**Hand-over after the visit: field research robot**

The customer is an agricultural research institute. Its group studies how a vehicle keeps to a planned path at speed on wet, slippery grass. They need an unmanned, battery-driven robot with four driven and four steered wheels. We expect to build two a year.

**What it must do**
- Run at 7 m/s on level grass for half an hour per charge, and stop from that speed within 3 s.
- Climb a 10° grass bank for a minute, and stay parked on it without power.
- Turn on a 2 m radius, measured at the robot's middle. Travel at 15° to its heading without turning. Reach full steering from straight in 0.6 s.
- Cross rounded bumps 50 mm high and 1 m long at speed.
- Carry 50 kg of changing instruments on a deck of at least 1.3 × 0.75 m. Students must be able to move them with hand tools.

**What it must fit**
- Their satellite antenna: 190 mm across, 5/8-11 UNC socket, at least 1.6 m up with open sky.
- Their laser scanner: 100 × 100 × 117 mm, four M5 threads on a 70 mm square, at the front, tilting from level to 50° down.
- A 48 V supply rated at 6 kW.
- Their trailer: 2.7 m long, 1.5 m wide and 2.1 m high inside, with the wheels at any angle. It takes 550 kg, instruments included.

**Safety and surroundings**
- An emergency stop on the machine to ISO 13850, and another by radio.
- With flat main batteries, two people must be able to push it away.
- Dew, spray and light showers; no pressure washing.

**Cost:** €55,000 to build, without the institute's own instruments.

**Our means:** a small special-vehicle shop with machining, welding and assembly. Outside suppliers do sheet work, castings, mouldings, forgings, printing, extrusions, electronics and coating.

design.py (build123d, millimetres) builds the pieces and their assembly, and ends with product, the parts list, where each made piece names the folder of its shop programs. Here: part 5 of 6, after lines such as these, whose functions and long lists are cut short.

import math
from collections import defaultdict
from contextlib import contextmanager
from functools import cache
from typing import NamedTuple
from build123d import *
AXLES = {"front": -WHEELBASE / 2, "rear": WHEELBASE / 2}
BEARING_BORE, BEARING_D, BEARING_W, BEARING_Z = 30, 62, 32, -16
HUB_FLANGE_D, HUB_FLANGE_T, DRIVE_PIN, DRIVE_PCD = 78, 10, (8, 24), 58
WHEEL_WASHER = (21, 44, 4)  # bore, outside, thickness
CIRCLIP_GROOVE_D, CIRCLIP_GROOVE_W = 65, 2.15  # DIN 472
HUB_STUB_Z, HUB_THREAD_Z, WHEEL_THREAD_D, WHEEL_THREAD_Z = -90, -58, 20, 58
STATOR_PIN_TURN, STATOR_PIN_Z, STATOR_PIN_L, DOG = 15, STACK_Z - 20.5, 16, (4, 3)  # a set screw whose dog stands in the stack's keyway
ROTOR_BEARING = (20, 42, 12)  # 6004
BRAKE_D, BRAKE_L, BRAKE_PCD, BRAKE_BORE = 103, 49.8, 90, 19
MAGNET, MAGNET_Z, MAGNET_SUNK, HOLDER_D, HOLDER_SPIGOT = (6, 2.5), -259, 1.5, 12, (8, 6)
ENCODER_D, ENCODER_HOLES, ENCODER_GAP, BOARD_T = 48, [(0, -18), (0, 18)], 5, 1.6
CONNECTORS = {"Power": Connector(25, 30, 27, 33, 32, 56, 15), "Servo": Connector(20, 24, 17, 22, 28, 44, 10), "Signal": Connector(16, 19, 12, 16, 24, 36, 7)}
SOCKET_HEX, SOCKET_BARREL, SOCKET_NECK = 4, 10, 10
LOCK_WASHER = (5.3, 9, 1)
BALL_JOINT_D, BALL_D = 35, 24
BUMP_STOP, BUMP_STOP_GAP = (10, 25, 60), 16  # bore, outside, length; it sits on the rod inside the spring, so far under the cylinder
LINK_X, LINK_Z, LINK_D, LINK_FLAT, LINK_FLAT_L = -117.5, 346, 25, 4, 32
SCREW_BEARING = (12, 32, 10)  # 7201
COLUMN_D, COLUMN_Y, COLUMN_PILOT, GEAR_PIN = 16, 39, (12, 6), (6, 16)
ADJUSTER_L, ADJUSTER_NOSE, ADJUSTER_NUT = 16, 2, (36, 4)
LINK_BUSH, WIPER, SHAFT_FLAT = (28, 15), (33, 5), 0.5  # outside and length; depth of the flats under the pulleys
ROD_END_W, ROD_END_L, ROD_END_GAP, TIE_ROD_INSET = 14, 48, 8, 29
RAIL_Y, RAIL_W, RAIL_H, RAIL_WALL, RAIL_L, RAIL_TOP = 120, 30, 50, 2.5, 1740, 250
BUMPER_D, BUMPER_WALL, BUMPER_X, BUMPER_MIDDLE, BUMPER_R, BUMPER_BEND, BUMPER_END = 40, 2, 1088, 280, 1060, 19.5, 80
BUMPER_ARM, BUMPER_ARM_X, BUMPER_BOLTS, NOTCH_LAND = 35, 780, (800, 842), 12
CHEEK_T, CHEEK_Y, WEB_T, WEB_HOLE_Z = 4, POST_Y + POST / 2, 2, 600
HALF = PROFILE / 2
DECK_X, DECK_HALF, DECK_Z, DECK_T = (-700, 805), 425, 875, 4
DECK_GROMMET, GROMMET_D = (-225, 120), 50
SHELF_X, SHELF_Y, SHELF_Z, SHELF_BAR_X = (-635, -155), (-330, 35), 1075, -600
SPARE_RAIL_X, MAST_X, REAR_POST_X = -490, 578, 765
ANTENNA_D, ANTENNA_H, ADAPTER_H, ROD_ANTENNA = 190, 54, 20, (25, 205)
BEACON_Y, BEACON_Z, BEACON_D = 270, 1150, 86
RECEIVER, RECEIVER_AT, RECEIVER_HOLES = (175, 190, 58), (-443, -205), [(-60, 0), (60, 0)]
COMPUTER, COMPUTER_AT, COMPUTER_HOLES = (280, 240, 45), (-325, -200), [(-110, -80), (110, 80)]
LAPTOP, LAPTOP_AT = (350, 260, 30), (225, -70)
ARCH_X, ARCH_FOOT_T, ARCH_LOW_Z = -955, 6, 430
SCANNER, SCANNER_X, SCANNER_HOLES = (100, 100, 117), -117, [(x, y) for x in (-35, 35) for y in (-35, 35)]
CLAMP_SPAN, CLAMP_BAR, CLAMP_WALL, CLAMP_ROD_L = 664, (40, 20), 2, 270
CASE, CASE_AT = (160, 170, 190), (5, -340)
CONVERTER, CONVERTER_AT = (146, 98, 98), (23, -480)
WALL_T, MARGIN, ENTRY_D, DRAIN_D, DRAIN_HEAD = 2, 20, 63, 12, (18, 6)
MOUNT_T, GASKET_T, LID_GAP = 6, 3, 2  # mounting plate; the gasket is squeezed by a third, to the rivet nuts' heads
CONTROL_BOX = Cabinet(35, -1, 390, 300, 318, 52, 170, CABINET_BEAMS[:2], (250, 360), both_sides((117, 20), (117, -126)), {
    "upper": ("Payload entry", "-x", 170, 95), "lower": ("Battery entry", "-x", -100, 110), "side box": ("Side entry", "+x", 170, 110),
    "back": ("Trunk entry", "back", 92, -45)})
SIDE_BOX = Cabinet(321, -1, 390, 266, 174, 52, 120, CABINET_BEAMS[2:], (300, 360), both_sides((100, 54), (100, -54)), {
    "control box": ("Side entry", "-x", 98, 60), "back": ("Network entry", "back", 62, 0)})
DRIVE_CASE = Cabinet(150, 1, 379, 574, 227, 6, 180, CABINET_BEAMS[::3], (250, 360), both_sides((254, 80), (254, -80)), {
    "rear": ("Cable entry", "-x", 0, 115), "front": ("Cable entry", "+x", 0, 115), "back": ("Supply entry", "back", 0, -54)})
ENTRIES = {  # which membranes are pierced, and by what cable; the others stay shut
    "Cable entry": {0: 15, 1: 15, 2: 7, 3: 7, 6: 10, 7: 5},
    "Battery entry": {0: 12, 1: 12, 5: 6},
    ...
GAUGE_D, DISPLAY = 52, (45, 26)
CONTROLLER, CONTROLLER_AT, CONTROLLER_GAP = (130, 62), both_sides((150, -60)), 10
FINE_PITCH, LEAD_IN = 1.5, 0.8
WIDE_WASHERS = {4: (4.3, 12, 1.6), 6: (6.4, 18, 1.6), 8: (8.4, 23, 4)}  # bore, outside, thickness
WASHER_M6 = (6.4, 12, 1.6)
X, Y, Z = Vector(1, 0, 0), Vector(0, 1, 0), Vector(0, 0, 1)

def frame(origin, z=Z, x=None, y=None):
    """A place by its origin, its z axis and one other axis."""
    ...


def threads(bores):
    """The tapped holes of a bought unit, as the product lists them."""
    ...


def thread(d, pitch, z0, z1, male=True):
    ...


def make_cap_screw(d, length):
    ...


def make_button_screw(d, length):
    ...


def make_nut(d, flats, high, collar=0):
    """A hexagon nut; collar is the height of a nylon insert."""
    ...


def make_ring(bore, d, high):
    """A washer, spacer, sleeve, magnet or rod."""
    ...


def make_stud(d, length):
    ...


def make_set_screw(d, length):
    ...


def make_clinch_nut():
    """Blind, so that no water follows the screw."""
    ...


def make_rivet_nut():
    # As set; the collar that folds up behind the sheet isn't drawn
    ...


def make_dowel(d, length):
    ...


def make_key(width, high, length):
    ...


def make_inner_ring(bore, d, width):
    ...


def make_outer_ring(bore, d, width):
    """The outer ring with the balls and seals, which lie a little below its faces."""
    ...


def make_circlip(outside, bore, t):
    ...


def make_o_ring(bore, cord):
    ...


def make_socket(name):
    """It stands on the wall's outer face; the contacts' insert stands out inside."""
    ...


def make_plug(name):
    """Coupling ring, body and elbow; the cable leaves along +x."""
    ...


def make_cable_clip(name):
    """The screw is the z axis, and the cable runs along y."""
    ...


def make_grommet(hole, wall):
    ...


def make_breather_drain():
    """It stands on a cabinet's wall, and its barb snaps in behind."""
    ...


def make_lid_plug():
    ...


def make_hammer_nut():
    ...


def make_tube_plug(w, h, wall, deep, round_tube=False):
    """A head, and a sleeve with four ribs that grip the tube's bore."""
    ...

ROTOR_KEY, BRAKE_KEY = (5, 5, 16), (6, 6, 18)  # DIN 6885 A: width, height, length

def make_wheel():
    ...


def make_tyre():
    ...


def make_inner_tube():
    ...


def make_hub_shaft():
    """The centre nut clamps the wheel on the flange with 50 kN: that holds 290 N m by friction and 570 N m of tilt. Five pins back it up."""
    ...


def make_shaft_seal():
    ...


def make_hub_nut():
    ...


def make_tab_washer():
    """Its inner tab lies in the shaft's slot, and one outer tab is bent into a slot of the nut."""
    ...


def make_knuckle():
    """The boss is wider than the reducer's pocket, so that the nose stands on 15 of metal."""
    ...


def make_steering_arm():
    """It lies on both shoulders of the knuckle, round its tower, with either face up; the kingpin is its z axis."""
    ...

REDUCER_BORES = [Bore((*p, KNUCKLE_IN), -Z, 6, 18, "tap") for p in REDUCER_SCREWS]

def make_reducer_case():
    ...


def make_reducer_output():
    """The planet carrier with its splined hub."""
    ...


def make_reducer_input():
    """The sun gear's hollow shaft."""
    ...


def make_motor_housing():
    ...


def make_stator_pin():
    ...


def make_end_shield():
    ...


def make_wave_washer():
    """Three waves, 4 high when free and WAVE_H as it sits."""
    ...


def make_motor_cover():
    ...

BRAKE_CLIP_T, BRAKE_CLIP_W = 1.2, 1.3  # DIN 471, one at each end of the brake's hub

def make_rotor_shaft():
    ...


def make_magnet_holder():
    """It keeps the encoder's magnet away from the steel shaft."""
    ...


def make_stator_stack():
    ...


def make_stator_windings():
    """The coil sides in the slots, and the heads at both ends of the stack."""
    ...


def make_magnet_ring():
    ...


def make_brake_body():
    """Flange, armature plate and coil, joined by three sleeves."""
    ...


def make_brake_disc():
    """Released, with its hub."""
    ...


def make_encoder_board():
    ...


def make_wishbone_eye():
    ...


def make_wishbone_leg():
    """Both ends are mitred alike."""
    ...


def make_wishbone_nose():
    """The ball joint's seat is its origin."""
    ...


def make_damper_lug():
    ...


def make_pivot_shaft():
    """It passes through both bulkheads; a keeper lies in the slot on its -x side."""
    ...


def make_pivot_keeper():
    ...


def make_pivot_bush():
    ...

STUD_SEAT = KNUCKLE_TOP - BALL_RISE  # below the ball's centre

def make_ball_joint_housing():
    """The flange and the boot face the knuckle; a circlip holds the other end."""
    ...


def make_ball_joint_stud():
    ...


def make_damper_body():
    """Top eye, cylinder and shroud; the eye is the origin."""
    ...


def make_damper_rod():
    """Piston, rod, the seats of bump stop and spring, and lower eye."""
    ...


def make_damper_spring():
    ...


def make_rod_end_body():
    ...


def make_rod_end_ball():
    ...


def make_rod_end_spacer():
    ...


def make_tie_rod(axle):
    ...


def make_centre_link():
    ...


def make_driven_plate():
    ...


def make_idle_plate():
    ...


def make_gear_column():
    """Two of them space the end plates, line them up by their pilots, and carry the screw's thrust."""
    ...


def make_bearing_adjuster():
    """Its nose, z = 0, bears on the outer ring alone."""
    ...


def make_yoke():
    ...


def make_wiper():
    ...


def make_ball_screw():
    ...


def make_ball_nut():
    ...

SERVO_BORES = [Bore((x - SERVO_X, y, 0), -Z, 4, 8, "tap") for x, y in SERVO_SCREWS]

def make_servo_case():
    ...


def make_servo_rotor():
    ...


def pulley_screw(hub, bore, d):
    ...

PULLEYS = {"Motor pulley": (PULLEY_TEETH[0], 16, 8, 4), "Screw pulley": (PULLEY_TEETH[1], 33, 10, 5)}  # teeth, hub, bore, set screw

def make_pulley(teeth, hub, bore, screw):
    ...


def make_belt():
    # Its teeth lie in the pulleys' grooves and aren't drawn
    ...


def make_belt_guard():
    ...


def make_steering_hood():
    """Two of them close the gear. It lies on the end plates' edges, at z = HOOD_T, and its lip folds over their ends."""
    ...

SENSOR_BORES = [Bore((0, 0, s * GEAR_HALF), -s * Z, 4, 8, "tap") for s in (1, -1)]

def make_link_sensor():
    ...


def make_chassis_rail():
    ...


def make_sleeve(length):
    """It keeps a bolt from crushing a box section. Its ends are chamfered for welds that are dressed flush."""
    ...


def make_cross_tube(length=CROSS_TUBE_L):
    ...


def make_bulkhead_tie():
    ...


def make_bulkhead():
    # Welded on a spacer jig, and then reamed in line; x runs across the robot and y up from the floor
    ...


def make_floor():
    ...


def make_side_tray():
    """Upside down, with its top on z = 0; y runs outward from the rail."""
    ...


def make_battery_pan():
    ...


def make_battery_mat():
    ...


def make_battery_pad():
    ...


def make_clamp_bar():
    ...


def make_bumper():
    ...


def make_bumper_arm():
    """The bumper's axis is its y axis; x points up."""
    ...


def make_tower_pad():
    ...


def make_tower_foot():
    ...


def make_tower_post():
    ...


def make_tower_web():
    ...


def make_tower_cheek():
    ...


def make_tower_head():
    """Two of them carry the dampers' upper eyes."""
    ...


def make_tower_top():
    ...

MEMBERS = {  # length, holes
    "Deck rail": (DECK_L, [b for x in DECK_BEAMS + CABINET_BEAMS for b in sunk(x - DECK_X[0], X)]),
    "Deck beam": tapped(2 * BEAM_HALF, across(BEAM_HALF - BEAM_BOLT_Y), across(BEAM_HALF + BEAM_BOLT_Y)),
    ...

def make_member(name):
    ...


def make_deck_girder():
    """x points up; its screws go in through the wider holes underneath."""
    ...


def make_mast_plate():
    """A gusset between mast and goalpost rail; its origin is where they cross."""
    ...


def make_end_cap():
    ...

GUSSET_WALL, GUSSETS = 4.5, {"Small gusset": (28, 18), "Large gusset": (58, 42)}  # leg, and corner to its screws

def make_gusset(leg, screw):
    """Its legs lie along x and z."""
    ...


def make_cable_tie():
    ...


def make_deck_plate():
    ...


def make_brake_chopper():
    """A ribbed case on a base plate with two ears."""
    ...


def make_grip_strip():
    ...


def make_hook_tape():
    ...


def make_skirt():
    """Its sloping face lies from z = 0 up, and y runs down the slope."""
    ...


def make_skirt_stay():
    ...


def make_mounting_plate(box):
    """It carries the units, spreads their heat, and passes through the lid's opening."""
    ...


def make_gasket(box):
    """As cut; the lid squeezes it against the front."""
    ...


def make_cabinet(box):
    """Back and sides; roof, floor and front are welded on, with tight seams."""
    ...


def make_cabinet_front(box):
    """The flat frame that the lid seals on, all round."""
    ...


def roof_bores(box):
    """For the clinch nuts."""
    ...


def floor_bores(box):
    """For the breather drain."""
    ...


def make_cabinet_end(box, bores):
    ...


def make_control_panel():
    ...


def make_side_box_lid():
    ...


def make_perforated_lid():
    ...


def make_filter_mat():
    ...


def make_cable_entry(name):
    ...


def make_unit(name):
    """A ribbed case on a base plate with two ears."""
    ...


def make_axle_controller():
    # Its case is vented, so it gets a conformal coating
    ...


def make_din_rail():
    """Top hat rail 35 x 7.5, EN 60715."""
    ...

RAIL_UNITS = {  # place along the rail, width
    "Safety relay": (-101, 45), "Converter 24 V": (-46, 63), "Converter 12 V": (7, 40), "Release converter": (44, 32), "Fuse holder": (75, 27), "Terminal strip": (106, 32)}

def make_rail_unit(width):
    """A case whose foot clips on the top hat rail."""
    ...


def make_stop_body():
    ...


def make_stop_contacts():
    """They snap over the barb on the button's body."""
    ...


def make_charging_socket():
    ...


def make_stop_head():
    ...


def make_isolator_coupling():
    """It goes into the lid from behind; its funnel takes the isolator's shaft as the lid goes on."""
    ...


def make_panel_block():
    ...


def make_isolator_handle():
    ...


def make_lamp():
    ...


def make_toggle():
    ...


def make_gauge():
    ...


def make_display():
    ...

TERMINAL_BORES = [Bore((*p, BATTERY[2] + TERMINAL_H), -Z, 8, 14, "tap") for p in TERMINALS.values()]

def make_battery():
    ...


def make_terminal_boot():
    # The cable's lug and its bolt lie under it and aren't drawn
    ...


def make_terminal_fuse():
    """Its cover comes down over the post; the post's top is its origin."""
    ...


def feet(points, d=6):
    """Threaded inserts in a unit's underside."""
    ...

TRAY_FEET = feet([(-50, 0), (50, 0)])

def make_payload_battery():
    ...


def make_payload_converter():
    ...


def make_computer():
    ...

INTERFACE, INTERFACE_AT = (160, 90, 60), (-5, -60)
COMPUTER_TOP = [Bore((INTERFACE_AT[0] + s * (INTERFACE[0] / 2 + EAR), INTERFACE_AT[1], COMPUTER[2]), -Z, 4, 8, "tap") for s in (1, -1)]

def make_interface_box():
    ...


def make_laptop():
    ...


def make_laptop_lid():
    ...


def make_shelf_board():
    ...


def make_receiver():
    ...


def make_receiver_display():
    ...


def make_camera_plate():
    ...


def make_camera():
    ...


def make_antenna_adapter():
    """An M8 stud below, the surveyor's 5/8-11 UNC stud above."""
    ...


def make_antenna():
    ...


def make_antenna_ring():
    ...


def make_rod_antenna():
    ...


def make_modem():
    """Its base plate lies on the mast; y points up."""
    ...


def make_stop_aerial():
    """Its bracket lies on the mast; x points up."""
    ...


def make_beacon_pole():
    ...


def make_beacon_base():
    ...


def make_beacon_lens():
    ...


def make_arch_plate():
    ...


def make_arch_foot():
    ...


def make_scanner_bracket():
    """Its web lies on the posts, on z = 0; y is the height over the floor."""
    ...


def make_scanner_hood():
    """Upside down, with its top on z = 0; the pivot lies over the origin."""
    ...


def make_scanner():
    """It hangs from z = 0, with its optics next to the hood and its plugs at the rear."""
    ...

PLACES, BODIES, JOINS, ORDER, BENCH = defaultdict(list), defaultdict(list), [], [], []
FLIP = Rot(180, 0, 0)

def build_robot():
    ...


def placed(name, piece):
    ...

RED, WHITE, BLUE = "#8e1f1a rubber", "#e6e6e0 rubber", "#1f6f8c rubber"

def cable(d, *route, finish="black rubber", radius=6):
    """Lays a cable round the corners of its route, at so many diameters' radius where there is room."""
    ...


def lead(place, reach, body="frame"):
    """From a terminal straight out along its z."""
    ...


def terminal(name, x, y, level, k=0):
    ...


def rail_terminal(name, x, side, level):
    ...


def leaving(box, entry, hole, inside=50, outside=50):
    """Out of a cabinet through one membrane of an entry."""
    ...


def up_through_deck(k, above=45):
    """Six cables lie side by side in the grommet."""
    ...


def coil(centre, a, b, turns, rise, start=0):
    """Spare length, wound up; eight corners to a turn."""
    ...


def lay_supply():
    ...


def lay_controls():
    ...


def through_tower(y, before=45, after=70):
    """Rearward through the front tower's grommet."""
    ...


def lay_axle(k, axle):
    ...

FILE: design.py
def lay_payload():
    def socket(x, reach=40):
        return lead(PLACES["Computer"][0] * frame((x, COMPUTER[1] / 2, COMPUTER[2] / 2), Y), reach)[::-1]

    def round_socket(x):
        return lead(PLACES["Interface box"][0] * frame((x, -INTERFACE[1] / 2 - 10, INTERFACE[2] / 2), -Y), 45)[::-1]

    def receiver(y, reach=60):
        return lead(PLACES["Receiver"][0] * frame((RECEIVER[0] / 2, y, RECEIVER[2] / 2 + 8), X), reach)[::-1]

    def from_box(name, x, hole):
        """Out of the control box, and round the loop ahead of it."""
        k, start = hole - 3, rail_terminal(name, x, 1, 112 + 3 * hole)
        return [*start, start[1].at + Vector(-15, 0, 45), *leaving(CONTROL_BOX, "upper", hole, inside=24, outside=70), (-245 + 4 * k, -305, 705),
                (-205, -285, 622 + 6 * k), (-145, -200 + 6 * k, 668), (-190, -100, 725)]

    cable(8, *from_box("Converter 12 V", -14, 2), *up_through_deck(5), *socket(110), radius=7)
    cable(5, *from_box("Converter 24 V", 0, 3), *up_through_deck(1), (-215, BEACON_Y, 980), *lead(PLACES["Beacon"][0] * frame((-35, 0, 35), -X), 28)[::-1],
          radius=10)
    cable(5, *from_box("Safety relay", 18, 5), *up_through_deck(0), (SHELF_X[1], 134, 925), (-80, 134, 882), (440, 134, 882), (MAST_X + 29, 90, 935), (MAST_X + 29, 0, 1010),
          *lead(PLACES["Stop aerial"][0] * frame((12, 0, 14), -X), 60)[::-1])
    cable(6, *terminal("Network switch", 20, 15, 62), *leaving(SIDE_BOX, "back", 3, inside=62, outside=110), (250, -110, 755), (-100, 90, 755), *up_through_deck(4),
          *socket(80), finish=BLUE)
    for k, s in enumerate((1, -1)):
        start = lead(PLACES["Scanner"][0] * Pos(SCANNER[0] / 2 - 12, 20 * s, SCANNER[2] + 30), 30, "scanner")
        spare = coil((-810, 0, ARCH_LOW_Z + HALF + 5 + 4 * k), 108 - 9 * k, 88 - 9 * k, 3.25, 8, 225)
        end = [*up_through_deck(3), *socket(50)] if k else from_box("Terminal strip", 12, 4)[::-1]
        cable(7, *start, (-1052, 20 * s, 400), (-1010, 20 * s, 355), (-950, -25 + 6 * s, 440), *spare, (-715, 7 * s, 510), (-680, 7 * s, WEB_HOLE_Z),
              *through_tower(7 * s, after=95), *end, radius=12)
    over_rail = [(-80, 110, 882), (SHELF_X[1], 100, 925), (-250, 40, 925)]
    cable(5, *lead(PLACES["Antenna"][0] * Pos(-30, 0) * FLIP, 60), (MAST_X - 21, 0, 1650), (MAST_X - 21, 0, 1200), (520, 0, 1080), (515, 20, 900), (440, 110, 882),
          *over_rail, (-270, -130, 960), *receiver(60, 80))
    cable(5, *lead(PLACES["Radio modem"][0] * frame((10, 12, 15), -Y), 70), (600, -30, 1280), (690, -30, 1195), (722, -20, 1100), (700, 60, 930),
          (MAST_X, 120, 925), (440, 122, 882),
          *[Vector(p) + Y * 12 for p in over_rail], (-255, -110, 960), *receiver(75, 95), finish=WHITE, radius=20)
    cable(4, *lead(PLACES["Rod antenna"][0] * frame((-ROD_ANTENNA[0] / 2 - 2, 0, 9), -X), 20), (-195, 20, 1450), (-217, 0, 1330), (-246, -20, 1190),
          (-290, -120, 1060),
          *lead(PLACES["Interface box"][0] * Pos(40, 20, INTERFACE[2]), 40)[::-1], radius=12)
    cable(6, *receiver(-50, 65), (-255, -275, 1040), (-245, -375, 1000), *round_socket(55))
    cable(6, *lead(PLACES["Camera"][0] * frame((18, 0, 20), X), 70), (-573, -150, 1088), (-572, -150, 1010), *coil((-548, -150, 918), 72, 80, 4, 9, 90)[::-1],
          (-590, -250, 912), (-520, -360, 950), *round_socket(-55), finish=BLUE, radius=12)
    cable(6, *lead(PLACES["Interface box"][0] * frame((0, INTERFACE[1] / 2, 35), Y), 185), *socket(-40, 50))
    for s in (1, -1):
        cable(5, *lead(PLACES["Payload battery"][0] * frame((68 * s, 55, CASE[2] - 7), s * X), 35), (CASE_AT[0] + 112 * s, -390, 330),
              *lead(PLACES["Payload converter"][0] * frame((s * CONVERTER[0] / 2, 20, 50), s * X), 30)[::-1])
    cable(5, *lead(PLACES["Payload converter"][0] * frame((CONVERTER[0] / 2, -10, 70), X), 45), (150, -300, 340), (170, -205, 450), (150, -190, 570),
          *up_through_deck(2, 55), (SHELF_X[1], 150, 940), (-70, 40, 884),
          *lead(PLACES["Laptop"][0] * frame((-LAPTOP[0] / 2, 60, 10), -X), 40)[::-1], finish=WHITE)


def lay_cables():
    lay_supply()
    lay_controls()
    for k, axle in enumerate(AXLES):
        lay_axle(k, axle)
    lay_payload()


# ---------------------------------------------------------------- parts list

DARK, PALE, GREY, BLACK = "#2b2e34 paint", "#c9c8bd paint", "#b4b6ac paint", "black anodised aluminium"
MADE = {  # material, finish
    "Chassis rail": ("structural steel S355", DARK),
    "Cross tube": ("mild steel S235", DARK),
    "Bulkhead": ("structural steel S355", DARK),
    "Bulkhead tie": ("mild steel S235", DARK),
    "Tower pad": ("structural steel S355", DARK),
    "Floor": ("mild steel S235", DARK),
    "Side tray": ("mild steel S235", "#77787c paint"),
    "Battery pan": ("mild steel S235", DARK),
    "Battery mat": ("rubber EPDM", "black rubber"),
    "Battery pad": ("foam", "black foam"),
    "Clamp bar": ("mild steel S235", DARK),
    "Bumper": ("mild steel S235", "#434a58 paint"),
    "Bumper arm": ("mild steel S235", DARK),
    "Rail sleeve": ("mild steel S235", DARK),
    "Arm sleeve": ("mild steel S235", DARK),
    "Tower foot": ("structural steel S355", PALE),
    "Tower post": ("mild steel S235", PALE),
    "Tower web": ("mild steel S235", PALE),
    "Tower cheek": ("mild steel S235", PALE),
    "Tower head": ("structural steel S355", PALE),

    "Tower top": ("mild steel S235", PALE),
    "Wheel": ("aluminium A356", "#b9bcc0 paint"),
    "Hub shaft": ("alloy steel 42CrMo4", "blackened steel"),
    "Knuckle": ("aluminium 6061-T6", BLACK),
    "Steering arm": ("structural steel S355", DARK),
    "Motor housing": ("aluminium 6061-T6", BLACK),
    "End shield": ("aluminium 6061-T6", BLACK),
    "Motor cover": ("aluminium 6061-T6", BLACK),
    "Rotor shaft": ("steel C45", "steel"),
    "Magnet holder": ("aluminium 6061-T6", "aluminium"),
    "Encoder board": ("FR4", "green"),
    "Wishbone eye": ("mild steel S235", DARK),
    "Wishbone leg": ("structural steel S355", DARK),
    "Wishbone nose": ("mild steel S235", DARK),
    "Damper lug": ("structural steel S355", DARK),
    "Pivot shaft": ("stainless steel 303", "stainless steel"),
    "Pivot keeper": ("stainless steel 304", "stainless steel"),
    "Tie rod": ("steel C45", "zinc steel"),
    "Rear tie rod": ("steel C45", "zinc steel"),
    "Centre link": ("stainless steel 303", "stainless steel"),
    "Driven plate": ("aluminium 6061-T6", BLACK),
    "Idle plate": ("aluminium 6061-T6", BLACK),
    "Gear column": ("stainless steel 303", "stainless steel"),
    "Bearing adjuster": ("stainless steel 303", "stainless steel"),
    "Yoke": ("aluminium 6061-T6", "aluminium"),
    "Belt guard": ("PA12", "black plastic"),
    "Steering hood": ("aluminium 5052-H32", DARK),
    "Deck plate": ("aluminium 5052-H32", "#e4e5e6 paint"),
    "Deck girder": ("aluminium 6063-T6", "aluminium"),
    "Skirt": ("aluminium 5052-H32", "#eef0f2 paint"),
    "Skirt stay": ("stainless steel 304", "stainless steel"),
    "Grip strip": ("rubber EPDM", "#6f7b8c rubber"),
    "Control box": ("steel DC01", GREY),
    "Control box roof": ("steel DC01", GREY),
    "Control box floor": ("steel DC01", GREY),
    "Control box front": ("steel DC01", GREY),
    "Control panel": ("steel DC01", GREY),
    "Side box": ("steel DC01", GREY),
    "Side box roof": ("steel DC01", GREY),
    "Side box floor": ("steel DC01", GREY),
    "Side box front": ("steel DC01", GREY),
    "Side box lid": ("steel DC01", GREY),
    "Drive case": ("steel DC01", GREY),
    "Drive case roof": ("steel DC01", GREY),
    "Drive case floor": ("steel DC01", GREY),
    "Drive case front": ("steel DC01", GREY),
    "Perforated lid": ("steel DC01", GREY),
    "Control box plate": ("aluminium 5052-H32", "aluminium"),
    "Control box gasket": ("foam", "black foam"),
    "Side box plate": ("aluminium 5052-H32", "aluminium"),
    "Side box gasket": ("foam", "black foam"),
    "Drive case plate": ("aluminium 5052-H32", "aluminium"),
    "Drive case gasket": ("foam", "black foam"),
    "Filter mat": ("foam", "black foam"),
    "Axle controller": ("FR4", "green"),
    "Shelf board": ("acetal (POM)", "#efe9d6 plastic"),
    "Camera plate": ("aluminium 5052-H32", "aluminium"),
    "Beacon pole": ("aluminium 6061-T6", BLACK),
    "Mast plate": ("aluminium 5052-H32", "aluminium"),
    "Arch plate": ("aluminium 5052-H32", "aluminium"),
    "Arch foot": ("aluminium 5052-H32", BLACK),
    "Scanner bracket": ("aluminium 5052-H32", DARK),
    "Scanner hood": ("aluminium 5052-H32", "#e4e5e6 paint"),
    **dict.fromkeys(MEMBERS, ("aluminium 6063-T6", "aluminium")),
}

WHEEL_BEARING = "sealed double-row angular-contact wheel bearing 30 x 62 x 32"
REDUCER = "two-stage planetary reducer 11 to 1, 100 mm, keyed hollow input, splined hollow output, 140 N m peak, 280 N m at an emergency stop"
WHEEL_MOTOR = "frameless brushless motor 115 x 25, 48 V winding, 1.4 kW, 3200 rpm, 4.3 N m, 12 N m peak, with Hall sensors and thermistor"
WHEEL_BRAKE = "spring-applied holding brake 16 N m, 24 V 29 W, bore 19, 103 x 49.8, flange"
BALL_JOINT = "press-in suspension ball joint 35 mm, booted, M12 stud"
SHOCK_ABSORBER = "shrouded coil-over damper 304 long, stroke 54, spring 41 N/mm, free length 260, with bump stop 25 x 60 of 90 Shore A"
ROD_END = "rod end M10, male, right-hand, bore 10, 14 kN"
THRUST_BEARING = "angular-contact ball bearing 7201, sealed, 12 x 32 x 10"
BALL_SCREW = "ball screw and nut 16 x 5, thread 146 long, 13.5 kN"
STEERING_MOTOR = "brushless servo motor 60 mm, 48 V 250 W, 3000 rpm, 0.8 N m, 2 N m peak, with encoder and spring-applied holding brake 1.3 N m 24 V"
STOP_BUTTON = "emergency stop switch 22 mm, 40 mm mushroom, twist release"
FIELD_LAPTOP = "rugged laptop, closed"
RTK_RECEIVER = "RTK satellite receiver 12 V 6 W, 20 Hz"
RTK_ANTENNA = "RTK disc antenna 190 mm, 5/8-11 UNC"
AMBER_BEACON = "amber LED beacon 24 V 6 W, M8 stud"


def bought(name, material, finish, grams, **more):
    return {"bought": name, "material": material, "finish": finish, "grams": grams, **more}


def connector(name, kind, socket_grams, plug_grams):
    size, seat = CONNECTORS[name], SOCKET_HEX + SOCKET_BARREL
    return {f"{name} socket": bought(f"socket of a {kind}, neck M{size.neck} x 1.5", "brass", "nickel", socket_grams,
                                     threads=[thread(size.neck, FINE_PITCH, -SOCKET_NECK, 0), thread(size.barrel, 1, SOCKET_HEX, seat)]),
            f"{name} plug": bought(f"keyed angled plug of a {kind}, with its own cable gland", "zinc", "nickel", plug_grams,
                                   threads=[thread(size.barrel, 1, SOCKET_HEX + 1, seat, False)])}


BOUGHT = {
    "Tyre": bought("knobby tyre 90/90-15, 540 x 90, 160 kg", "rubber", "#26272a rubber", 3900),
    "Inner tube": bought("inner tube 90/90-15 with straight valve", "butyl rubber", "black rubber", 550, flexible=True),
    "Wheel washer": bought("heavy washer 21 x 44 x 4, hardened", "steel", "blackened steel", 37),
    "Wheel nut": bought("low self-locking nut M20 x 1.5, nylon insert, 15 high", "steel C45", "blackened steel", 45,
                        threads=[thread(WHEEL_THREAD_D, FINE_PITCH, 0, 15, False)]),
    "Drive pin": bought("hardened dowel pin 8 m6 x 24, steel, ISO 8734", "bearing steel 100Cr6", "ground steel", 9.4),
    "Gear pin": bought("hardened dowel pin 6 m6 x 16, steel, ISO 8734", "bearing steel 100Cr6", "ground steel", 3.5),
    "Rotor key": bought("parallel key DIN 6885 A 5 x 5 x 16", "steel C45", "steel", 3),
    "Brake key": bought("parallel key DIN 6885 A 6 x 6 x 18", "steel C45", "steel", 5),
    "Wheel bearing outer ring": bought(WHEEL_BEARING, "bearing steel 100Cr6", "ground steel", 270),
    "Wheel bearing inner ring": bought(WHEEL_BEARING, "bearing steel 100Cr6", "ground steel", 130),
    "Bearing circlip": bought("bore circlip DIN 472 62 x 2, groove 65 x 2.15", "spring steel", "blackened steel", 11, flexible=True),
    "Hub seal": bought("rotary shaft seal 40 x 62 x 7, type AS, nbr", "rubber", "black rubber", 27),
    "Hub nut": bought("slotted shaft nut KM6, M30 x 1.5, DIN 981", "steel C45", "zinc steel", 43, threads=[thread(30, 1.5, 0, 7, False)]),
    "Tab washer": bought("tab washer MB6, 30 x 49 x 1.25, DIN 5406", "mild steel", "zinc steel", 8),
    "Reducer": bought(REDUCER, "steel", "black paint", 1900, threads=threads(REDUCER_BORES)),
    "Reducer output": bought(REDUCER, "case-hardening steel 16MnCr5", "steel", 950),
    "Reducer input": bought(REDUCER, "case-hardening steel 16MnCr5", "steel", 70),
    "Stator": bought(WHEEL_MOTOR, "laminated silicon steel", "steel", 550),
    "Stator windings": bought(WHEEL_MOTOR, "copper, potted", "copper", 370),
    "Stator pin": bought("set screw with dog point M6 x 16, ISO 4028", "steel", "blackened steel", 2.6, threads=[thread(6, 1, DOG[1] - STATOR_PIN_L, 0)]),
    "Magnet ring": bought(WHEEL_MOTOR, "steel ring with neodymium magnets", "nickel", 367),
    "Rotor bearing outer ring": {"bought": "BEARING 6004"},
    "Rotor bearing inner ring": {"bought": "BEARING 6004"},
    "Brake": bought(WHEEL_BRAKE, "mild steel S235", "zinc steel", 1787),
    "Brake disc": bought(WHEEL_BRAKE, "steel hub, aluminium disc with linings", "black linings", 144),
    "Brake circlip": bought("shaft circlip DIN 471 19 x 1.2, groove 18 x 1.3", "spring steel", "blackened steel", 1.2),
    "Wave washer": bought("wave spring washer for bearing 6004, 41.6 x 35 x 0.5, 75 N", "spring steel", "bright steel", 1.6, flexible=True),
    "Shield O-ring": {"bought": "ORING 114x2"},
    "Encoder magnet": bought("diametrically magnetised encoder magnet 6 x 2.5, 150 C", "neodymium", "nickel", 0.5),
    "Encoder spacer": bought("spacer sleeve 3.2 x 6 x 5", "aluminium", "aluminium", 0.3),
    **connector("Power", "round motor connector, 3 x 45 A and 2 x 10 A, IP67", 70, 150),
    **connector("Servo", "round hybrid servo connector, 3 x 14 A, brake and encoder, IP67", 35, 70),
    **connector("Signal", "round connector M12, 12 poles, screened, IP67", 15, 30),
    "Power clip": bought("rubber-lined cable clip DIN 3016, for 15, band 12, hole for M5", "steel", "zinc steel", 7),
    "Signal clip": bought("rubber-lined cable clip DIN 3016, for 7, band 12, hole for M5", "steel", "zinc steel", 4),
    "Lock washer M5": bought("ribbed locking washer 5.3 x 9 x 1", "spring steel", "zinc steel", 0.3),
    "Pivot bush": bought("flanged plain bush 16 x 18 x 17, flange 24, plastic", "PA6-GF30", "dark grey plastic", 2),
    "Ball joint": bought(BALL_JOINT, "steel", "zinc steel", 170),
    "Ball stud": bought(BALL_JOINT, "alloy steel 42CrMo4", "steel", 95, threads=[thread(12, 1.75, STUD_SEAT, STUD_SEAT - 17)]),
    "Ball joint circlip": bought("shaft circlip DIN 471 35 x 1.5, groove 33 x 1.6", "spring steel", "blackened steel", 4, flexible=True),
    "Damper": bought(SHOCK_ABSORBER, "steel", "#aab2c4 paint", 900),
    "Damper rod": bought(SHOCK_ABSORBER, "steel", "chrome", 350),
    "Damper spring": bought(SHOCK_ABSORBER, "spring steel", "black paint", 720),
    "Bump stop": bought(SHOCK_ABSORBER, "rubber PU", "black rubber", 30),
    "Rod end": bought(ROD_END, "zinc steel", "zinc steel", 37, threads=[thread(10, 1.5, -ROD_END_L, -19)]),
    "Rod end ball": bought(ROD_END, "bearing steel", "chrome", 17),
    "Rod end spacer": bought("conical rod end spacer, bore 10.2, 20 x 8, hardened", "steel", "zinc steel", 9),
    "Jam nut": {"bought": "ISO4035 M10"},
    "Link bush": bought("wrapped plain bush 25 x 28 x 15, PTFE on steel", "steel", "grey steel", 14),
    "Wiper": bought("rod wiper 25 x 33 x 5, steel-cased, nbr", "rubber", "black rubber", 6),
    "Screw bearing outer ring": bought(THRUST_BEARING, "bearing steel 100Cr6", "ground steel", 26),
    "Screw bearing inner ring": bought(THRUST_BEARING, "bearing steel 100Cr6", "ground steel", 11),
    "Ball screw": bought(BALL_SCREW, "bearing steel", "bright steel", 255),
    "Ball nut": bought(BALL_SCREW, "bearing steel", "grey steel", 220),
    "Steering motor": bought(STEERING_MOTOR, "aluminium", "black paint", 1150, threads=threads(SERVO_BORES)),
    "Steering rotor": bought(STEERING_MOTOR, "steel", "steel", 300),
    "Adjuster nut": bought("hex lock nut M32 x 1.5, 36 across flats, 4 high", "brass", "nickel", 12,
                           threads=[thread(SCREW_BEARING[1], FINE_PITCH, 0, ADJUSTER_NUT[1], False)]),
    "Motor pulley": bought("timing pulley HTD 3M, 24 teeth, 9 mm belt, bore 8", "aluminium 6061", "aluminium", 14,
                           threads=threads([pulley_screw(*PULLEYS["Motor pulley"][1:])])),
    "Screw pulley": bought("timing pulley HTD 3M, 60 teeth, 9 mm belt, bore 10", "aluminium 6061", "aluminium", 99,
                           threads=threads([pulley_screw(*PULLEYS["Screw pulley"][1:])])),
    "Set screw M4x5": {"bought": "ISO4026 M4x5"},
    "Set screw M5x10": {"bought": "ISO4026 M5x10"},
    "Belt": bought("timing belt HTD 3M, 9 wide, endless, 285 long, 95 teeth", "rubber", "black rubber", 6, flexible=True),
    "Link sensor": bought("absolute magnetic linear position sensor, 100 mm, 24 V, 0 to 10 V", "aluminium", "dark grey plastic", 70, threads=threads(SENSOR_BORES)),
    "Link magnet": {"bought": "MAGNET 10x3"},
    "Rail plug": bought("tube end plug or cap, plug for tube 50 x 30 x 1-2.5", "polyethylene", "black plastic", 9),
    "Bumper plug": bought("tube end plug or cap, plug for tube dia. 40 x 1-2.5", "polyethylene", "grey plastic", 8),
    "Battery": bought("sealed lead battery 12 V 90 Ah, 306 x 169 x 214", "lead plates in ABS", "#96948b plastic", 28000, threads=threads(TERMINAL_BORES)),
    "Terminal boot": bought("insulating boot for a battery post of 18", "rubber EPDM", "black rubber", 5),
    "Terminal fuse": bought("battery terminal fuse 250 A 58 V, M8, with cover", "PBT-GF30 V0", "red plastic", 70, threads=[thread(8, 1.25, -10, 0)]),
    "Clamp rod": {"bought": "ROD M8x270", "finish": "blackened steel"},
    "Payload battery": bought("sealed lead battery 12 V 33 Ah in a carrying case, with fuse", "lead plates in ABS", "#4a4a55 plastic", 10500,
                              threads=threads(TRAY_FEET)),
    "Payload converter": bought("isolated payload supply 12 V 200 W in a sealed box", "PC", "white plastic", 1100, threads=threads(TRAY_FEET)),
    "Hammer nut": bought("hammer nut for profile 30, slot 8, M6, steel", "mild steel", "zinc steel", 3.2, threads=[thread(6, 1, 1.6, -4.2, False)]),
    "Small gusset": bought("die-cast profile gusset 28 x 28, slot 8", "aluminium A380", "aluminium", 20),
    "Large gusset": bought("die-cast profile gusset 58 x 58, slot 8", "aluminium A380", "aluminium", 58),
    "End cap": bought("end cap for profile 30 x 30", "PA6", "black plastic", 3),
    "Cable tie": bought("cable tie 4.8 x 250", "PA6", "white plastic", 1.5, flexible=True),
    "Hook tape": bought("self-adhesive hook tape 25 wide, 420 long", "PA6", "#34353c fabric", 6),
    "Deck grommet": bought("rubber grommet for a hole of 50 in a wall of 4", "rubber EPDM", "black rubber", 9),
    "Tower grommet": bought("rubber grommet for a hole of 63 in a wall of 2", "rubber EPDM", "black rubber", 10),
    **{name: bought(f"snap-in membrane cable entry plate for a hole of 63, IP65, pierced for cables of {', '.join(map(str, holes.values()))}", "TPE", "black rubber", 20)
       for name, holes in ENTRIES.items()},
    "Breather drain": bought("snap-in breather drain for a hole of 12, IP66", "PA6", "black plastic", 2),
    "Lid plug": bought("hole plug 25 mm, domed head 30, panel 0.8 to 3.2", "pa66", "black plastic", 1.75),
    "Clinch nut": bought("blind self-clinching nut M6, hole 8.7", "steel", "zinc steel", 6, threads=[thread(6, 1, -0.9, 9, False)]),
    "Clinch stud": {"bought": "STUD M6x16"},
    "Rivet nut": bought("closed-end rivet nut M4, spacer head 2, sheet 0.5-3, stainless", "stainless steel 304", "stainless steel", 2.5,
                        threads=[thread(4, 0.7, LID_GAP, -11, False)]),
    "Washer M6": {"bought": "ISO7089 M6"},
    "Lock nut M5": {"bought": "ISO7040 M5"},
    "Lock nut M6": {"bought": "ISO7040 M6"},
    "Traction drive": bought("brushless servo drive 48 V, 40 A, 100 A peak, CAN, Hall and thermistor inputs, quick stop, two-channel safe torque off",
                             "aluminium", "#30343a paint", 650),
    "Steering drive": bought("brushless servo drive 48 V, 8 A, 20 A peak, CAN, two-channel safe torque off", "aluminium", "#30343a paint", 180),
    "Distribution block": bought("two-pole fused distribution block 48 V 250 A, eight ways", "PA6-GF30 V0", "grey plastic", 350),
    "Brake chopper": bought("brake chopper 56 V with sealed resistor 0.33 ohm, 9.5 kW for 3 s, 500 W continuous, thermal switch, IP65", "aluminium", "aluminium", 1800),
    "Main fuse": bought("bolt-in fuse 200 A 58 V in its covered holder", "PBT-GF30 V0", "black plastic", 160),
    "Minus bar": bought("covered bus bar 250 A, two M8 studs and four small terminals", "PA6-GF30 V0", "black plastic", 170),
    "Contactor": bought("sealed DC contactor 48 V 250 A with precharge, coil 24 V", "PBT-GF30 V0", "black plastic", 450),
    "Gyro": bought("yaw gyro 0.1 deg/s, 12 V, CAN", "aluminium", "#d9711e paint", 150),
    "Network switch": bought("five-port Ethernet switch with CAN gateway, 12 V 4 W", "steel", "#2c4a7a paint", 300),
    "DIN rail": bought("top hat rail 35 x 7.5, EN 60715, 250 long", "galvanised steel DX51D", "zinc steel", 83),
    "Safety relay": bought("two-channel safety relay 24 V 6 A with radio stop and aerial socket, one instant and three delayed outputs, manual reset",
                           "PA6", "yellow plastic", 300),
    "Converter 24 V": bought("DC converter 48 V to 24 V 10 A, rail mount, fused", "PC", "grey plastic", 750),
    "Converter 12 V": bought("DC converter 48 V to 12 V 10 A with remote on, rail mount, fused", "PC", "grey plastic", 500),
    "Release converter": bought("isolated DC converter 12 V to 24 V 6 A with remote on, rail mount, fused", "PC", "grey plastic", 450),
    "Fuse holder": bought("three-way rail fuse holder 58 V with fuses of 1 A, 15 A and 30 A", "PA6-GF30 V0", "grey plastic", 120),
    "Terminal strip": bought("rail terminal strip with two diode terminals and a keyed 20-pole plug, 10 A", "PA6-GF30 V0", "grey plastic", 140),
    "Panel block": bought("self-adhesive terminal block, 20 poles, 6 A", "PA6-GF30 V0", "grey plastic", 40),
    "Charging socket": bought("flush two-pole charging socket 48 V 30 A, M22, with cap, IP67", "pa6", "black plastic", 30, threads=[thread(22, 1.5, -12, 0)]),
    "Controller spacer": bought("spacer sleeve 3.2 x 6 x 10", "aluminium", "aluminium", 0.6),
    "Stop button": bought(STOP_BUTTON, "pa6", "black plastic", 17, threads=[thread(22, 1.5, -13, 0)]),
    "Stop head": bought(STOP_BUTTON, "pa6", "red plastic", 14),
    "Stop contacts": bought("snap-on contact block for the stop button, 2 NC, 24 V 6 A", "pa6", "grey plastic", 25),
    "Stop disc": bought("emergency stop legend disc 90, hole 22.3", "PVC", "yellow plastic", 8),
    "Isolator": bought("base-mounted DC isolator switch 48 V 250 A, covered terminals, with a square shaft of 8", "PBT-GF30 V0", "black plastic", 520),
    "Isolator coupling": bought("door coupling for a square shaft of 8, M22 neck, IP65", "pa6", "black plastic", 25, threads=[thread(22, 1.5, 0, 13)]),
    "Isolator handle": bought("push-on handle for a square spindle of 8", "pa6", "#a8322c plastic", 15),
    "Battery gauge": bought("battery gauge 52 mm, 48 V", "ABS", "#2a2f33 plastic", 90, threads=[thread(GAUGE_D, 2, -14, 0)]),
    "Gauge nut": bought("spin-lock ring M52 x 2 for gauges", "ABS", "black plastic", 8, threads=[thread(GAUGE_D, 2, 0, 8, False)]),
    "Display": bought("snap-in panel meter 45 x 26, 24 V", "ABS", "#1d2733 plastic", 22),
    "Lamp": bought("panel lamp 16 mm, LED, 24 V, green", "pc", "#26433a plastic", 8, threads=[thread(16, 1, -23, 0)]),
    "Toggle": bought("sealed toggle switch M12, on-off, 24 V 5 A", "brass", "nickel", 22, threads=[thread(12, 1, -10, 0)]),
    "Reset toggle": bought("sealed toggle switch M12, spring return, 24 V 5 A", "brass", "nickel", 22, threads=[thread(12, 1, -10, 0)]),
    "Release toggle": bought("sealed toggle switch M12 with locking lever, two-pole changeover, 24 V 5 A", "brass", "nickel", 25, threads=[thread(12, 1, -10, 0)]),
    "Panel nut M22": bought("fixing ring M22 x 1.5", "pa6", "grey plastic", 4, threads=[thread(22, 1.5, 0, 6, False)]),
    "Panel nut M16": bought("panel nut M16 x 1", "pa6", "black plastic", 1, threads=[thread(16, 1, 0, 4, False)]),
    "Panel nut M12": bought("panel nut M12 x 1", "brass", "nickel", 2, threads=[thread(12, 1, 0, 3, False)]),
    "Computer": bought("fanless computer 12 V 45 W", "aluminium", "#24272c paint", 3200, threads=threads(feet(COMPUTER_HOLES) + COMPUTER_TOP)),
    "Interface box": bought("sensor interface box 12 V 5 W", "aluminium", "aluminium", 700),
    "Laptop": bought(FIELD_LAPTOP, "magnesium", "#22252b paint", 2100, prop=True),
    "Laptop lid": bought(FIELD_LAPTOP, "magnesium", "#b4c0d2 paint", 700, prop=True),
    "Receiver": bought(RTK_RECEIVER, "aluminium", "#c3c7d0 paint", 1500, threads=threads(feet(RECEIVER_HOLES))),
    "Receiver display": bought(RTK_RECEIVER, "glass", "#30363c plastic", 10),
    "Camera": bought("machine vision camera 12 V 3 W with lens", "aluminium", "#8fa0b8 paint", 130, threads=threads(feet([(0, 0)]))),
    "Antenna adapter": bought("antenna adapter M8 to 5/8-11 UNC", "aluminium", "aluminium", 55,
                              threads=[thread(8, 1.25, -16, 0), thread(15.88, 2.31, ADAPTER_H, ADAPTER_H + 12)]),
    "Antenna": bought(RTK_ANTENNA, "ASA", "white plastic", 480, threads=[thread(15.88, 2.31, 0, 14, False)]),
    "Antenna ring": bought(RTK_ANTENNA, "TPE", "#2b3140 rubber", 35),
    "Rod antenna": bought("rod antenna 2.4 GHz, 205 long, M8 stud", "glass fibre sleeve", "white plastic", 140, threads=[thread(8, 1.25, -13, 0)]),
    "Radio modem": bought("UHF radio modem for RTK corrections, 12 V 2 W", "aluminium", "#2d4a7c paint", 150),
    "Stop aerial": bought("stub aerial 868 MHz for the radio stop, 85 long, on its bracket", "TPE", "black rubber", 35),
    "Beacon": bought(AMBER_BEACON, "PA6", "black plastic", 260, threads=[thread(8, 1.25, -15, 0)]),
    "Beacon lens": bought(AMBER_BEACON, "PC", "#e08410 plastic", 70),
    "Scanner": bought("outdoor laser scanner 270 deg, 24 V 10 W, Ethernet", "aluminium", "#70757a paint", 1100, threads=threads(feet(SCANNER_HOLES, 5))),
    "Wide washer M4": bought("heavy washer 4.3 x 12 x 1.6, DIN 7349", "steel", "zinc steel", 1.2),
    "Wide washer M6": bought("wide washer 6.4 x 18 x 1.6, ISO 7093", "steel", "zinc steel", 2.8),
    "Wide washer M8": bought("heavy washer 8.4 x 23 x 4, hardened, DIN 6340", "steel", "zinc steel", 11),
    "Lock nut M8": {"bought": "ISO7040 M8"},
    "Lock nut M10": {"bought": "ISO7040 M10"},
}


def folder(name):
    return name.lower().replace(" ", "_")


def pieces():
    standards = {"Cap": "ISO4762", "Button": "ISO7380"}
    fasteners = {name: {"bought": f"{standards[name.split()[0]]} {name.split()[2]}"} for name in PLACES if name.split()[0] in standards}
    return {**{name: {"folder": folder(name), "material": material, "finish": finish} for name, (material, finish) in MADE.items()}, **BOUGHT, **fasteners}


if __name__ == "__main__":
    build_robot()
    lay_cables()
    assembly = Compound(children=[
        *placed("Chassis rail", make_chassis_rail()),  # Chassis rail
        *placed("Cross tube", make_cross_tube()),  # Cross tube
        *placed("Bulkhead", make_bulkhead()),  # Bulkhead
        *placed("Bulkhead tie", make_bulkhead_tie()),  # Bulkhead tie
        *placed("Tower pad", make_tower_pad()),  # Tower pad
        *placed("Floor", make_floor()),  # Floor
        *placed("Side tray", make_side_tray()),  # Side tray
        *placed("Battery pan", make_battery_pan()),  # Battery pan
        *placed("Battery mat", make_battery_mat()),  # Battery mat
        *placed("Battery pad", make_battery_pad()),  # Battery pad
        *placed("Clamp bar", make_clamp_bar()),  # Clamp bar
        *placed("Bumper", make_bumper()),  # Bumper
        *placed("Bumper arm", make_bumper_arm()),  # Bumper arm
        *placed("Rail sleeve", make_sleeve(RAIL_H)),  # Rail sleeve
        *placed("Arm sleeve", make_sleeve(BUMPER_ARM)),  # Arm sleeve
        *placed("Tower foot", make_tower_foot()),  # Tower foot
        *placed("Tower post", make_tower_post()),  # Tower post
        *placed("Tower web", make_tower_web()),  # Tower web
        *placed("Tower cheek", make_tower_cheek()),  # Tower cheek
        *placed("Tower head", make_tower_head()),  # Tower head
        *placed("Tower top", make_tower_top()),  # Tower top
        *placed("Wheel", make_wheel()),  # Wheel
        *placed("Hub shaft", make_hub_shaft()),  # Hub shaft
        *placed("Knuckle", make_knuckle()),  # Knuckle
        *placed("Steering arm", make_steering_arm()),  # Steering arm
        *placed("Motor housing", make_motor_housing()),  # Motor housing
        *placed("End shield", make_end_shield()),  # End shield
        *placed("Motor cover", make_motor_cover()),  # Motor cover
        *placed("Rotor shaft", make_rotor_shaft()),  # Rotor shaft
        *placed("Magnet holder", make_magnet_holder()),  # Magnet holder
        *placed("Encoder board", make_encoder_board()),  # Encoder board
        *placed("Wishbone eye", make_wishbone_eye()),  # Wishbone eye
        *placed("Wishbone leg", make_wishbone_leg()),  # Wishbone leg
        *placed("Wishbone nose", make_wishbone_nose()),  # Wishbone nose
        *placed("Damper lug", make_damper_lug()),  # Damper lug
        *placed("Pivot shaft", make_pivot_shaft()),  # Pivot shaft
        *placed("Pivot keeper", make_pivot_keeper()),  # Pivot keeper
        *placed("Tie rod", make_tie_rod("front")),  # Tie rod
        *placed("Rear tie rod", make_tie_rod("rear")),  # Rear tie rod
        *placed("Centre link", make_centre_link()),  # Centre link
        *placed("Driven plate", make_driven_plate()),  # Driven plate
        *placed("Idle plate", make_idle_plate()),  # Idle plate
        *placed("Gear column", make_gear_column()),  # Gear column
        *placed("Bearing adjuster", make_bearing_adjuster()),  # Bearing adjuster
        *placed("Yoke", make_yoke()),  # Yoke
        *placed("Belt guard", make_belt_guard()),  # Belt guard
        *placed("Steering hood", make_steering_hood()),  # Steering hood
        *placed("Deck plate", make_deck_plate()),  # Deck plate
        *placed("Deck girder", make_deck_girder()),  # Deck girder
        *placed("Skirt", make_skirt()),  # Skirt
        *placed("Skirt stay", make_skirt_stay()),  # Skirt stay
        *placed("Grip strip", make_grip_strip()),  # Grip strip
        *placed("Control box", make_cabinet(CONTROL_BOX)),  # Control box
        *placed("Control box roof", make_cabinet_end(CONTROL_BOX, roof_bores(CONTROL_BOX))),  # Control box roof
        *placed("Control box floor", make_cabinet_end(CONTROL_BOX, floor_bores(CONTROL_BOX))),  # Control box floor
        *placed("Control box front", make_cabinet_front(CONTROL_BOX)),  # Control box front
        *placed("Control panel", make_control_panel()),  # Control panel
        *placed("Side box", make_cabinet(SIDE_BOX)),  # Side box
        *placed("Side box roof", make_cabinet_end(SIDE_BOX, roof_bores(SIDE_BOX))),  # Side box roof
        *placed("Side box floor", make_cabinet_end(SIDE_BOX, floor_bores(SIDE_BOX))),  # Side box floor
        *placed("Side box front", make_cabinet_front(SIDE_BOX)),  # Side box front
        *placed("Side box lid", make_side_box_lid()),  # Side box lid
        *placed("Drive case", make_cabinet(DRIVE_CASE)),  # Drive case
        *placed("Drive case roof", make_cabinet_end(DRIVE_CASE, roof_bores(DRIVE_CASE))),  # Drive case roof
        *placed("Drive case floor", make_cabinet_end(DRIVE_CASE, floor_bores(DRIVE_CASE))),  # Drive case floor
        *placed("Drive case front", make_cabinet_front(DRIVE_CASE)),  # Drive case front
        *placed("Perforated lid", make_perforated_lid()),  # Perforated lid
        *placed("Control box plate", make_mounting_plate(CONTROL_BOX)),  # Control box plate
        *placed("Control box gasket", make_gasket(CONTROL_BOX)),  # Control box gasket
        *placed("Side box plate", make_mounting_plate(SIDE_BOX)),  # Side box plate
        *placed("Side box gasket", make_gasket(SIDE_BOX)),  # Side box gasket
        *placed("Drive case plate", make_mounting_plate(DRIVE_CASE)),  # Drive case plate
        *placed("Drive case gasket", make_gasket(DRIVE_CASE)),  # Drive case gasket
        *placed("Filter mat", make_filter_mat()),  # Filter mat
        *placed("Axle controller", make_axle_controller()),  # Axle controller
        *placed("Shelf board", make_shelf_board()),  # Shelf board
        *placed("Camera plate", make_camera_plate()),  # Camera plate
        *placed("Beacon pole", make_beacon_pole()),  # Beacon pole
        *placed("Mast plate", make_mast_plate()),  # Mast plate
        *placed("Arch plate", make_arch_plate()),  # Arch plate
        *placed("Arch foot", make_arch_foot()),  # Arch foot
        *placed("Scanner bracket", make_scanner_bracket()),  # Scanner bracket
        *placed("Scanner hood", make_scanner_hood()),  # Scanner hood
        *placed("Deck rail", make_member("Deck rail")),  # Deck rail
        *placed("Deck beam", make_member("Deck beam")),  # Deck beam
        *placed("Cabinet beam", make_member("Cabinet beam")),  # Cabinet beam
        *placed("Shelf front rail", make_member("Shelf front rail")),  # Shelf front rail
        *placed("Shelf rear rail", make_member("Shelf rear rail")),  # Shelf rear rail
        *placed("Spare rail", make_member("Spare rail")),  # Spare rail
        *placed("Mast rail", make_member("Mast rail")),  # Mast rail
        *placed("Rear post rail", make_member("Rear post rail")),  # Rear post rail
        *placed("Shelf post", make_member("Shelf post")),  # Shelf post
        *placed("Shelf outer side", make_member("Shelf outer side")),  # Shelf outer side
        *placed("Shelf inner side", make_member("Shelf inner side")),  # Shelf inner side
        *placed("Shelf bar", make_member("Shelf bar")),  # Shelf bar
        *placed("Front post", make_member("Front post")),  # Front post
        *placed("Rear post", make_member("Rear post")),  # Rear post
        *placed("Mast", make_member("Mast")),  # Mast
        *placed("Goalpost rail", make_member("Goalpost rail")),  # Goalpost rail
        *placed("Mast brace", make_member("Mast brace")),  # Mast brace
        *placed("Arch post", make_member("Arch post")),  # Arch post
        *placed("Arch top rail", make_member("Arch top rail")),  # Arch top rail
        *placed("Arch low rail", make_member("Arch low rail")),  # Arch low rail
        *placed("Tyre", make_tyre()),  # Tyre
        *placed("Inner tube", make_inner_tube()),  # Inner tube
        *placed("Wheel washer", make_ring(*WHEEL_WASHER)),  # Wheel washer
        *placed("Wheel nut", make_nut(WHEEL_THREAD_D, 30, 11, 4)),  # Wheel nut
        *placed("Drive pin", make_dowel(*DRIVE_PIN)),  # Drive pin
        *placed("Gear pin", make_dowel(*GEAR_PIN)),  # Gear pin
        *placed("Rotor key", make_key(*ROTOR_KEY)),  # Rotor key
        *placed("Brake key", make_key(*BRAKE_KEY)),  # Brake key
        *placed("Wheel bearing outer ring", make_outer_ring(BEARING_BORE, BEARING_D, BEARING_W)),  # Wheel bearing outer ring
        *placed("Wheel bearing inner ring", make_inner_ring(BEARING_BORE, BEARING_D, BEARING_W)),  # Wheel bearing inner ring
        *placed("Bearing circlip", make_circlip(CIRCLIP_GROOVE_D, 55, 2)),  # Bearing circlip
        *placed("Hub seal", make_shaft_seal()),  # Hub seal
        *placed("Hub nut", make_hub_nut()),  # Hub nut
        *placed("Tab washer", make_tab_washer()),  # Tab washer
        *placed("Reducer", make_reducer_case()),  # Reducer
        *placed("Reducer output", make_reducer_output()),  # Reducer output
        *placed("Reducer input", make_reducer_input()),  # Reducer input
        *placed("Stator", make_stator_stack()),  # Stator
        *placed("Stator windings", make_stator_windings()),  # Stator windings
        *placed("Stator pin", make_stator_pin()),  # Stator pin
        *placed("Magnet ring", make_magnet_ring()),  # Magnet ring
        *placed("Rotor bearing outer ring", make_outer_ring(*ROTOR_BEARING)),  # Rotor bearing outer ring
        *placed("Rotor bearing inner ring", make_inner_ring(*ROTOR_BEARING)),  # Rotor bearing inner ring
        *placed("Brake", make_brake_body()),  # Brake
        *placed("Brake disc", make_brake_disc()),  # Brake disc
        *placed("Brake circlip", make_circlip(24, BRAKE_BORE - 1, BRAKE_CLIP_T)),  # Brake circlip
        *placed("Wave washer", make_wave_washer()),  # Wave washer
        *placed("Shield O-ring", make_o_ring(114, 2)),  # Shield O-ring
        *placed("Encoder magnet", make_ring(0, *MAGNET)),  # Encoder magnet
        *placed("Encoder spacer", make_ring(3.2, 6, ENCODER_GAP)),  # Encoder spacer
        *placed("Power socket", make_socket("Power")),  # Power socket
        *placed("Power plug", make_plug("Power")),  # Power plug
        *placed("Servo socket", make_socket("Servo")),  # Servo socket
        *placed("Servo plug", make_plug("Servo")),  # Servo plug
        *placed("Signal socket", make_socket("Signal")),  # Signal socket
        *placed("Signal plug", make_plug("Signal")),  # Signal plug
        *placed("Power clip", make_cable_clip("Power")),  # Power clip
        *placed("Signal clip", make_cable_clip("Signal")),  # Signal clip
        *placed("Lock washer M5", make_ring(*LOCK_WASHER)),  # Lock washer M5
        *placed("Pivot bush", make_pivot_bush()),  # Pivot bush
        *placed("Ball joint", make_ball_joint_housing()),  # Ball joint
        *placed("Ball stud", make_ball_joint_stud()),  # Ball stud
        *placed("Ball joint circlip", make_circlip(42, BALL_JOINT_D - 2, 1.5)),  # Ball joint circlip
        *placed("Damper", make_damper_body()),  # Damper
        *placed("Damper rod", make_damper_rod()),  # Damper rod
        *placed("Damper spring", make_damper_spring()),  # Damper spring
        *placed("Bump stop", make_ring(*BUMP_STOP)),  # Bump stop
        *placed("Rod end", make_rod_end_body()),  # Rod end
        *placed("Rod end ball", make_rod_end_ball()),  # Rod end ball
        *placed("Rod end spacer", make_rod_end_spacer()),  # Rod end spacer
        *placed("Jam nut", make_nut(10, 16, 5)),  # Jam nut
        *placed("Link bush", make_ring(LINK_D + 0.04, *LINK_BUSH)),  # Link bush
        *placed("Wiper", make_wiper()),  # Wiper
        *placed("Screw bearing outer ring", make_outer_ring(*SCREW_BEARING)),  # Screw bearing outer ring
        *placed("Screw bearing inner ring", make_inner_ring(*SCREW_BEARING)),  # Screw bearing inner ring
        *placed("Ball screw", make_ball_screw()),  # Ball screw
        *placed("Ball nut", make_ball_nut()),  # Ball nut
        *placed("Steering motor", make_servo_case()),  # Steering motor
        *placed("Steering rotor", make_servo_rotor()),  # Steering rotor
        *placed("Adjuster nut", make_nut(SCREW_BEARING[1], *ADJUSTER_NUT)),  # Adjuster nut
        *placed("Motor pulley", make_pulley(*PULLEYS["Motor pulley"])),  # Motor pulley
        *placed("Screw pulley", make_pulley(*PULLEYS["Screw pulley"])),  # Screw pulley

        *placed("Set screw M4x5", make_set_screw(4, 5)),  # Set screw M4x5
        *placed("Set screw M5x10", make_set_screw(5, 10)),  # Set screw M5x10
        *placed("Belt", make_belt()),  # Belt
        *placed("Link sensor", make_link_sensor()),  # Link sensor
        *placed("Link magnet", make_ring(0, 10, 3)),  # Link magnet
        *placed("Rail plug", make_tube_plug(RAIL_H, RAIL_W, RAIL_WALL, 17)),  # Rail plug
        *placed("Bumper plug", make_tube_plug(BUMPER_D, BUMPER_D, BUMPER_WALL, 13, True)),  # Bumper plug
        *placed("Battery", make_battery()),  # Battery
        *placed("Terminal boot", make_terminal_boot()),  # Terminal boot
        *placed("Terminal fuse", make_terminal_fuse()),  # Terminal fuse
        *placed("Clamp rod", make_stud(8, CLAMP_ROD_L)),  # Clamp rod
        *placed("Payload battery", make_payload_battery()),  # Payload battery
        *placed("Payload converter", make_payload_converter()),  # Payload converter
        *placed("Hammer nut", make_hammer_nut()),  # Hammer nut
        *placed("Small gusset", make_gusset(*GUSSETS["Small gusset"])),  # Small gusset
        *placed("Large gusset", make_gusset(*GUSSETS["Large gusset"])),  # Large gusset
        *placed("End cap", make_end_cap()),  # End cap
        *placed("Cable tie", make_cable_tie()),  # Cable tie
        *placed("Hook tape", make_hook_tape()),  # Hook tape
        *placed("Deck grommet", make_grommet(GROMMET_D, DECK_T)),  # Deck grommet
        *placed("Tower grommet", make_grommet(ENTRY_D, WEB_T)),  # Tower grommet
        *placed("Cable entry", make_cable_entry("Cable entry")),  # Cable entry
        *placed("Battery entry", make_cable_entry("Battery entry")),  # Battery entry
        *placed("Payload entry", make_cable_entry("Payload entry")),  # Payload entry
        *placed("Side entry", make_cable_entry("Side entry")),  # Side entry
        *placed("Trunk entry", make_cable_entry("Trunk entry")),  # Trunk entry
        *placed("Network entry", make_cable_entry("Network entry")),  # Network entry
        *placed("Supply entry", make_cable_entry("Supply entry")),  # Supply entry
        *placed("Breather drain", make_breather_drain()),  # Breather drain
        *placed("Lid plug", make_lid_plug()),  # Lid plug
        *placed("Clinch nut", make_clinch_nut()),  # Clinch nut
        *placed("Clinch stud", make_ring(0, 6, 16)),  # Clinch stud
        *placed("Rivet nut", make_rivet_nut()),  # Rivet nut
        *placed("Washer M6", make_ring(*WASHER_M6)),  # Washer M6
        *placed("Lock nut M5", make_nut(5, 8, 4.7, 1.5)),  # Lock nut M5
        *placed("Lock nut M6", make_nut(6, 10, 5.2, 1.8)),  # Lock nut M6
        *placed("Traction drive", make_unit("Traction drive")),  # Traction drive
        *placed("Steering drive", make_unit("Steering drive")),  # Steering drive
        *placed("Distribution block", make_unit("Distribution block")),  # Distribution block
        *placed("Brake chopper", make_brake_chopper()),  # Brake chopper
        *placed("Main fuse", make_unit("Main fuse")),  # Main fuse
        *placed("Minus bar", make_unit("Minus bar")),  # Minus bar
        *placed("Contactor", make_unit("Contactor")),  # Contactor
        *placed("Gyro", make_unit("Gyro")),  # Gyro
        *placed("Network switch", make_unit("Network switch")),  # Network switch
        *placed("DIN rail", make_din_rail()),  # DIN rail
        *placed("Safety relay", make_rail_unit(RAIL_UNITS["Safety relay"][1])),  # Safety relay
        *placed("Converter 24 V", make_rail_unit(RAIL_UNITS["Converter 24 V"][1])),  # Converter 24 V
        *placed("Converter 12 V", make_rail_unit(RAIL_UNITS["Converter 12 V"][1])),  # Converter 12 V
        *placed("Fuse holder", make_rail_unit(RAIL_UNITS["Fuse holder"][1])),  # Fuse holder
        *placed("Release converter", make_rail_unit(RAIL_UNITS["Release converter"][1])),  # Release converter
        *placed("Terminal strip", make_rail_unit(RAIL_UNITS["Terminal strip"][1])),  # Terminal strip
        *placed("Panel block", make_panel_block()),  # Panel block
        *placed("Charging socket", make_charging_socket()),  # Charging socket
        *placed("Controller spacer", make_ring(3.2, 6, CONTROLLER_GAP)),  # Controller spacer
        *placed("Stop button", make_stop_body()),  # Stop button
        *placed("Stop head", make_stop_head()),  # Stop head
        *placed("Stop contacts", make_stop_contacts()),  # Stop contacts
        *placed("Stop disc", make_ring(22.3, 90, 1)),  # Stop disc
        *placed("Isolator", make_unit("Isolator")),  # Isolator
        *placed("Isolator coupling", make_isolator_coupling()),  # Isolator coupling
        *placed("Isolator handle", make_isolator_handle()),  # Isolator handle
        *placed("Battery gauge", make_gauge()),  # Battery gauge
        *placed("Gauge nut", make_ring(GAUGE_D, GAUGE_D + 10, 8)),  # Gauge nut
        *placed("Display", make_display()),  # Display
        *placed("Lamp", make_lamp()),  # Lamp
        *placed("Toggle", make_toggle()),  # Toggle
        *placed("Reset toggle", make_toggle()),  # Reset toggle
        *placed("Release toggle", make_toggle()),  # Release toggle
        *placed("Panel nut M22", make_ring(22, 29, 6)),  # Panel nut M22
        *placed("Panel nut M16", make_nut(16, 19, 4)),  # Panel nut M16
        *placed("Panel nut M12", make_nut(12, 15, 3)),  # Panel nut M12
        *placed("Computer", make_computer()),  # Computer
        *placed("Interface box", make_interface_box()),  # Interface box
        *placed("Laptop", make_laptop()),  # Laptop
        *placed("Laptop lid", make_laptop_lid()),  # Laptop lid
        *placed("Receiver", make_receiver()),  # Receiver
        *placed("Receiver display", make_receiver_display()),  # Receiver display
        *placed("Camera", make_camera()),  # Camera
        *placed("Antenna adapter", make_antenna_adapter()),  # Antenna adapter
        *placed("Antenna", make_antenna()),  # Antenna
        *placed("Antenna ring", make_antenna_ring()),  # Antenna ring
        *placed("Rod antenna", make_rod_antenna()),  # Rod antenna
        *placed("Radio modem", make_modem()),  # Radio modem
        *placed("Stop aerial", make_stop_aerial()),  # Stop aerial
        *placed("Beacon", make_beacon_base()),  # Beacon
        *placed("Beacon lens", make_beacon_lens()),  # Beacon lens
        *placed("Scanner", make_scanner()),  # Scanner
        *placed("Wide washer M4", make_ring(*WIDE_WASHERS[4])),  # Wide washer M4
        *placed("Wide washer M6", make_ring(*WIDE_WASHERS[6])),  # Wide washer M6
        *placed("Wide washer M8", make_ring(*WIDE_WASHERS[8])),  # Wide washer M8
        *placed("Lock nut M8", make_nut(8, 13, 6.8, 2.4)),  # Lock nut M8
        *placed("Lock nut M10", make_nut(10, 16, 8.4, 3)),  # Lock nut M10
        *placed("Button screw M4x6", make_button_screw(4, 6)),  # Button screw M4x6
        *placed("Button screw M4x12", make_button_screw(4, 12)),  # Button screw M4x12
        *placed("Button screw M5x12", make_button_screw(5, 12)),  # Button screw M5x12
        *placed("Button screw M6x10", make_button_screw(6, 10)),  # Button screw M6x10
        *placed("Button screw M6x12", make_button_screw(6, 12)),  # Button screw M6x12
        *placed("Button screw M6x20", make_button_screw(6, 20)),  # Button screw M6x20
        *placed("Button screw M6x45", make_button_screw(6, 45)),  # Button screw M6x45
        *placed("Button screw M8x20", make_button_screw(8, 20)),  # Button screw M8x20
        *placed("Cap screw M3x12", make_cap_screw(3, 12)),  # Cap screw M3x12
        *placed("Cap screw M3x16", make_cap_screw(3, 16)),  # Cap screw M3x16
        *placed("Cap screw M4x6", make_cap_screw(4, 6)),  # Cap screw M4x6
        *placed("Cap screw M4x8", make_cap_screw(4, 8)),  # Cap screw M4x8
        *placed("Cap screw M4x12", make_cap_screw(4, 12)),  # Cap screw M4x12
        *placed("Cap screw M4x16", make_cap_screw(4, 16)),  # Cap screw M4x16
        *placed("Cap screw M4x25", make_cap_screw(4, 25)),  # Cap screw M4x25
        *placed("Cap screw M5x10", make_cap_screw(5, 10)),  # Cap screw M5x10
        *placed("Cap screw M5x16", make_cap_screw(5, 16)),  # Cap screw M5x16
        *placed("Cap screw M5x20", make_cap_screw(5, 20)),  # Cap screw M5x20
        *placed("Cap screw M5x25", make_cap_screw(5, 25)),  # Cap screw M5x25
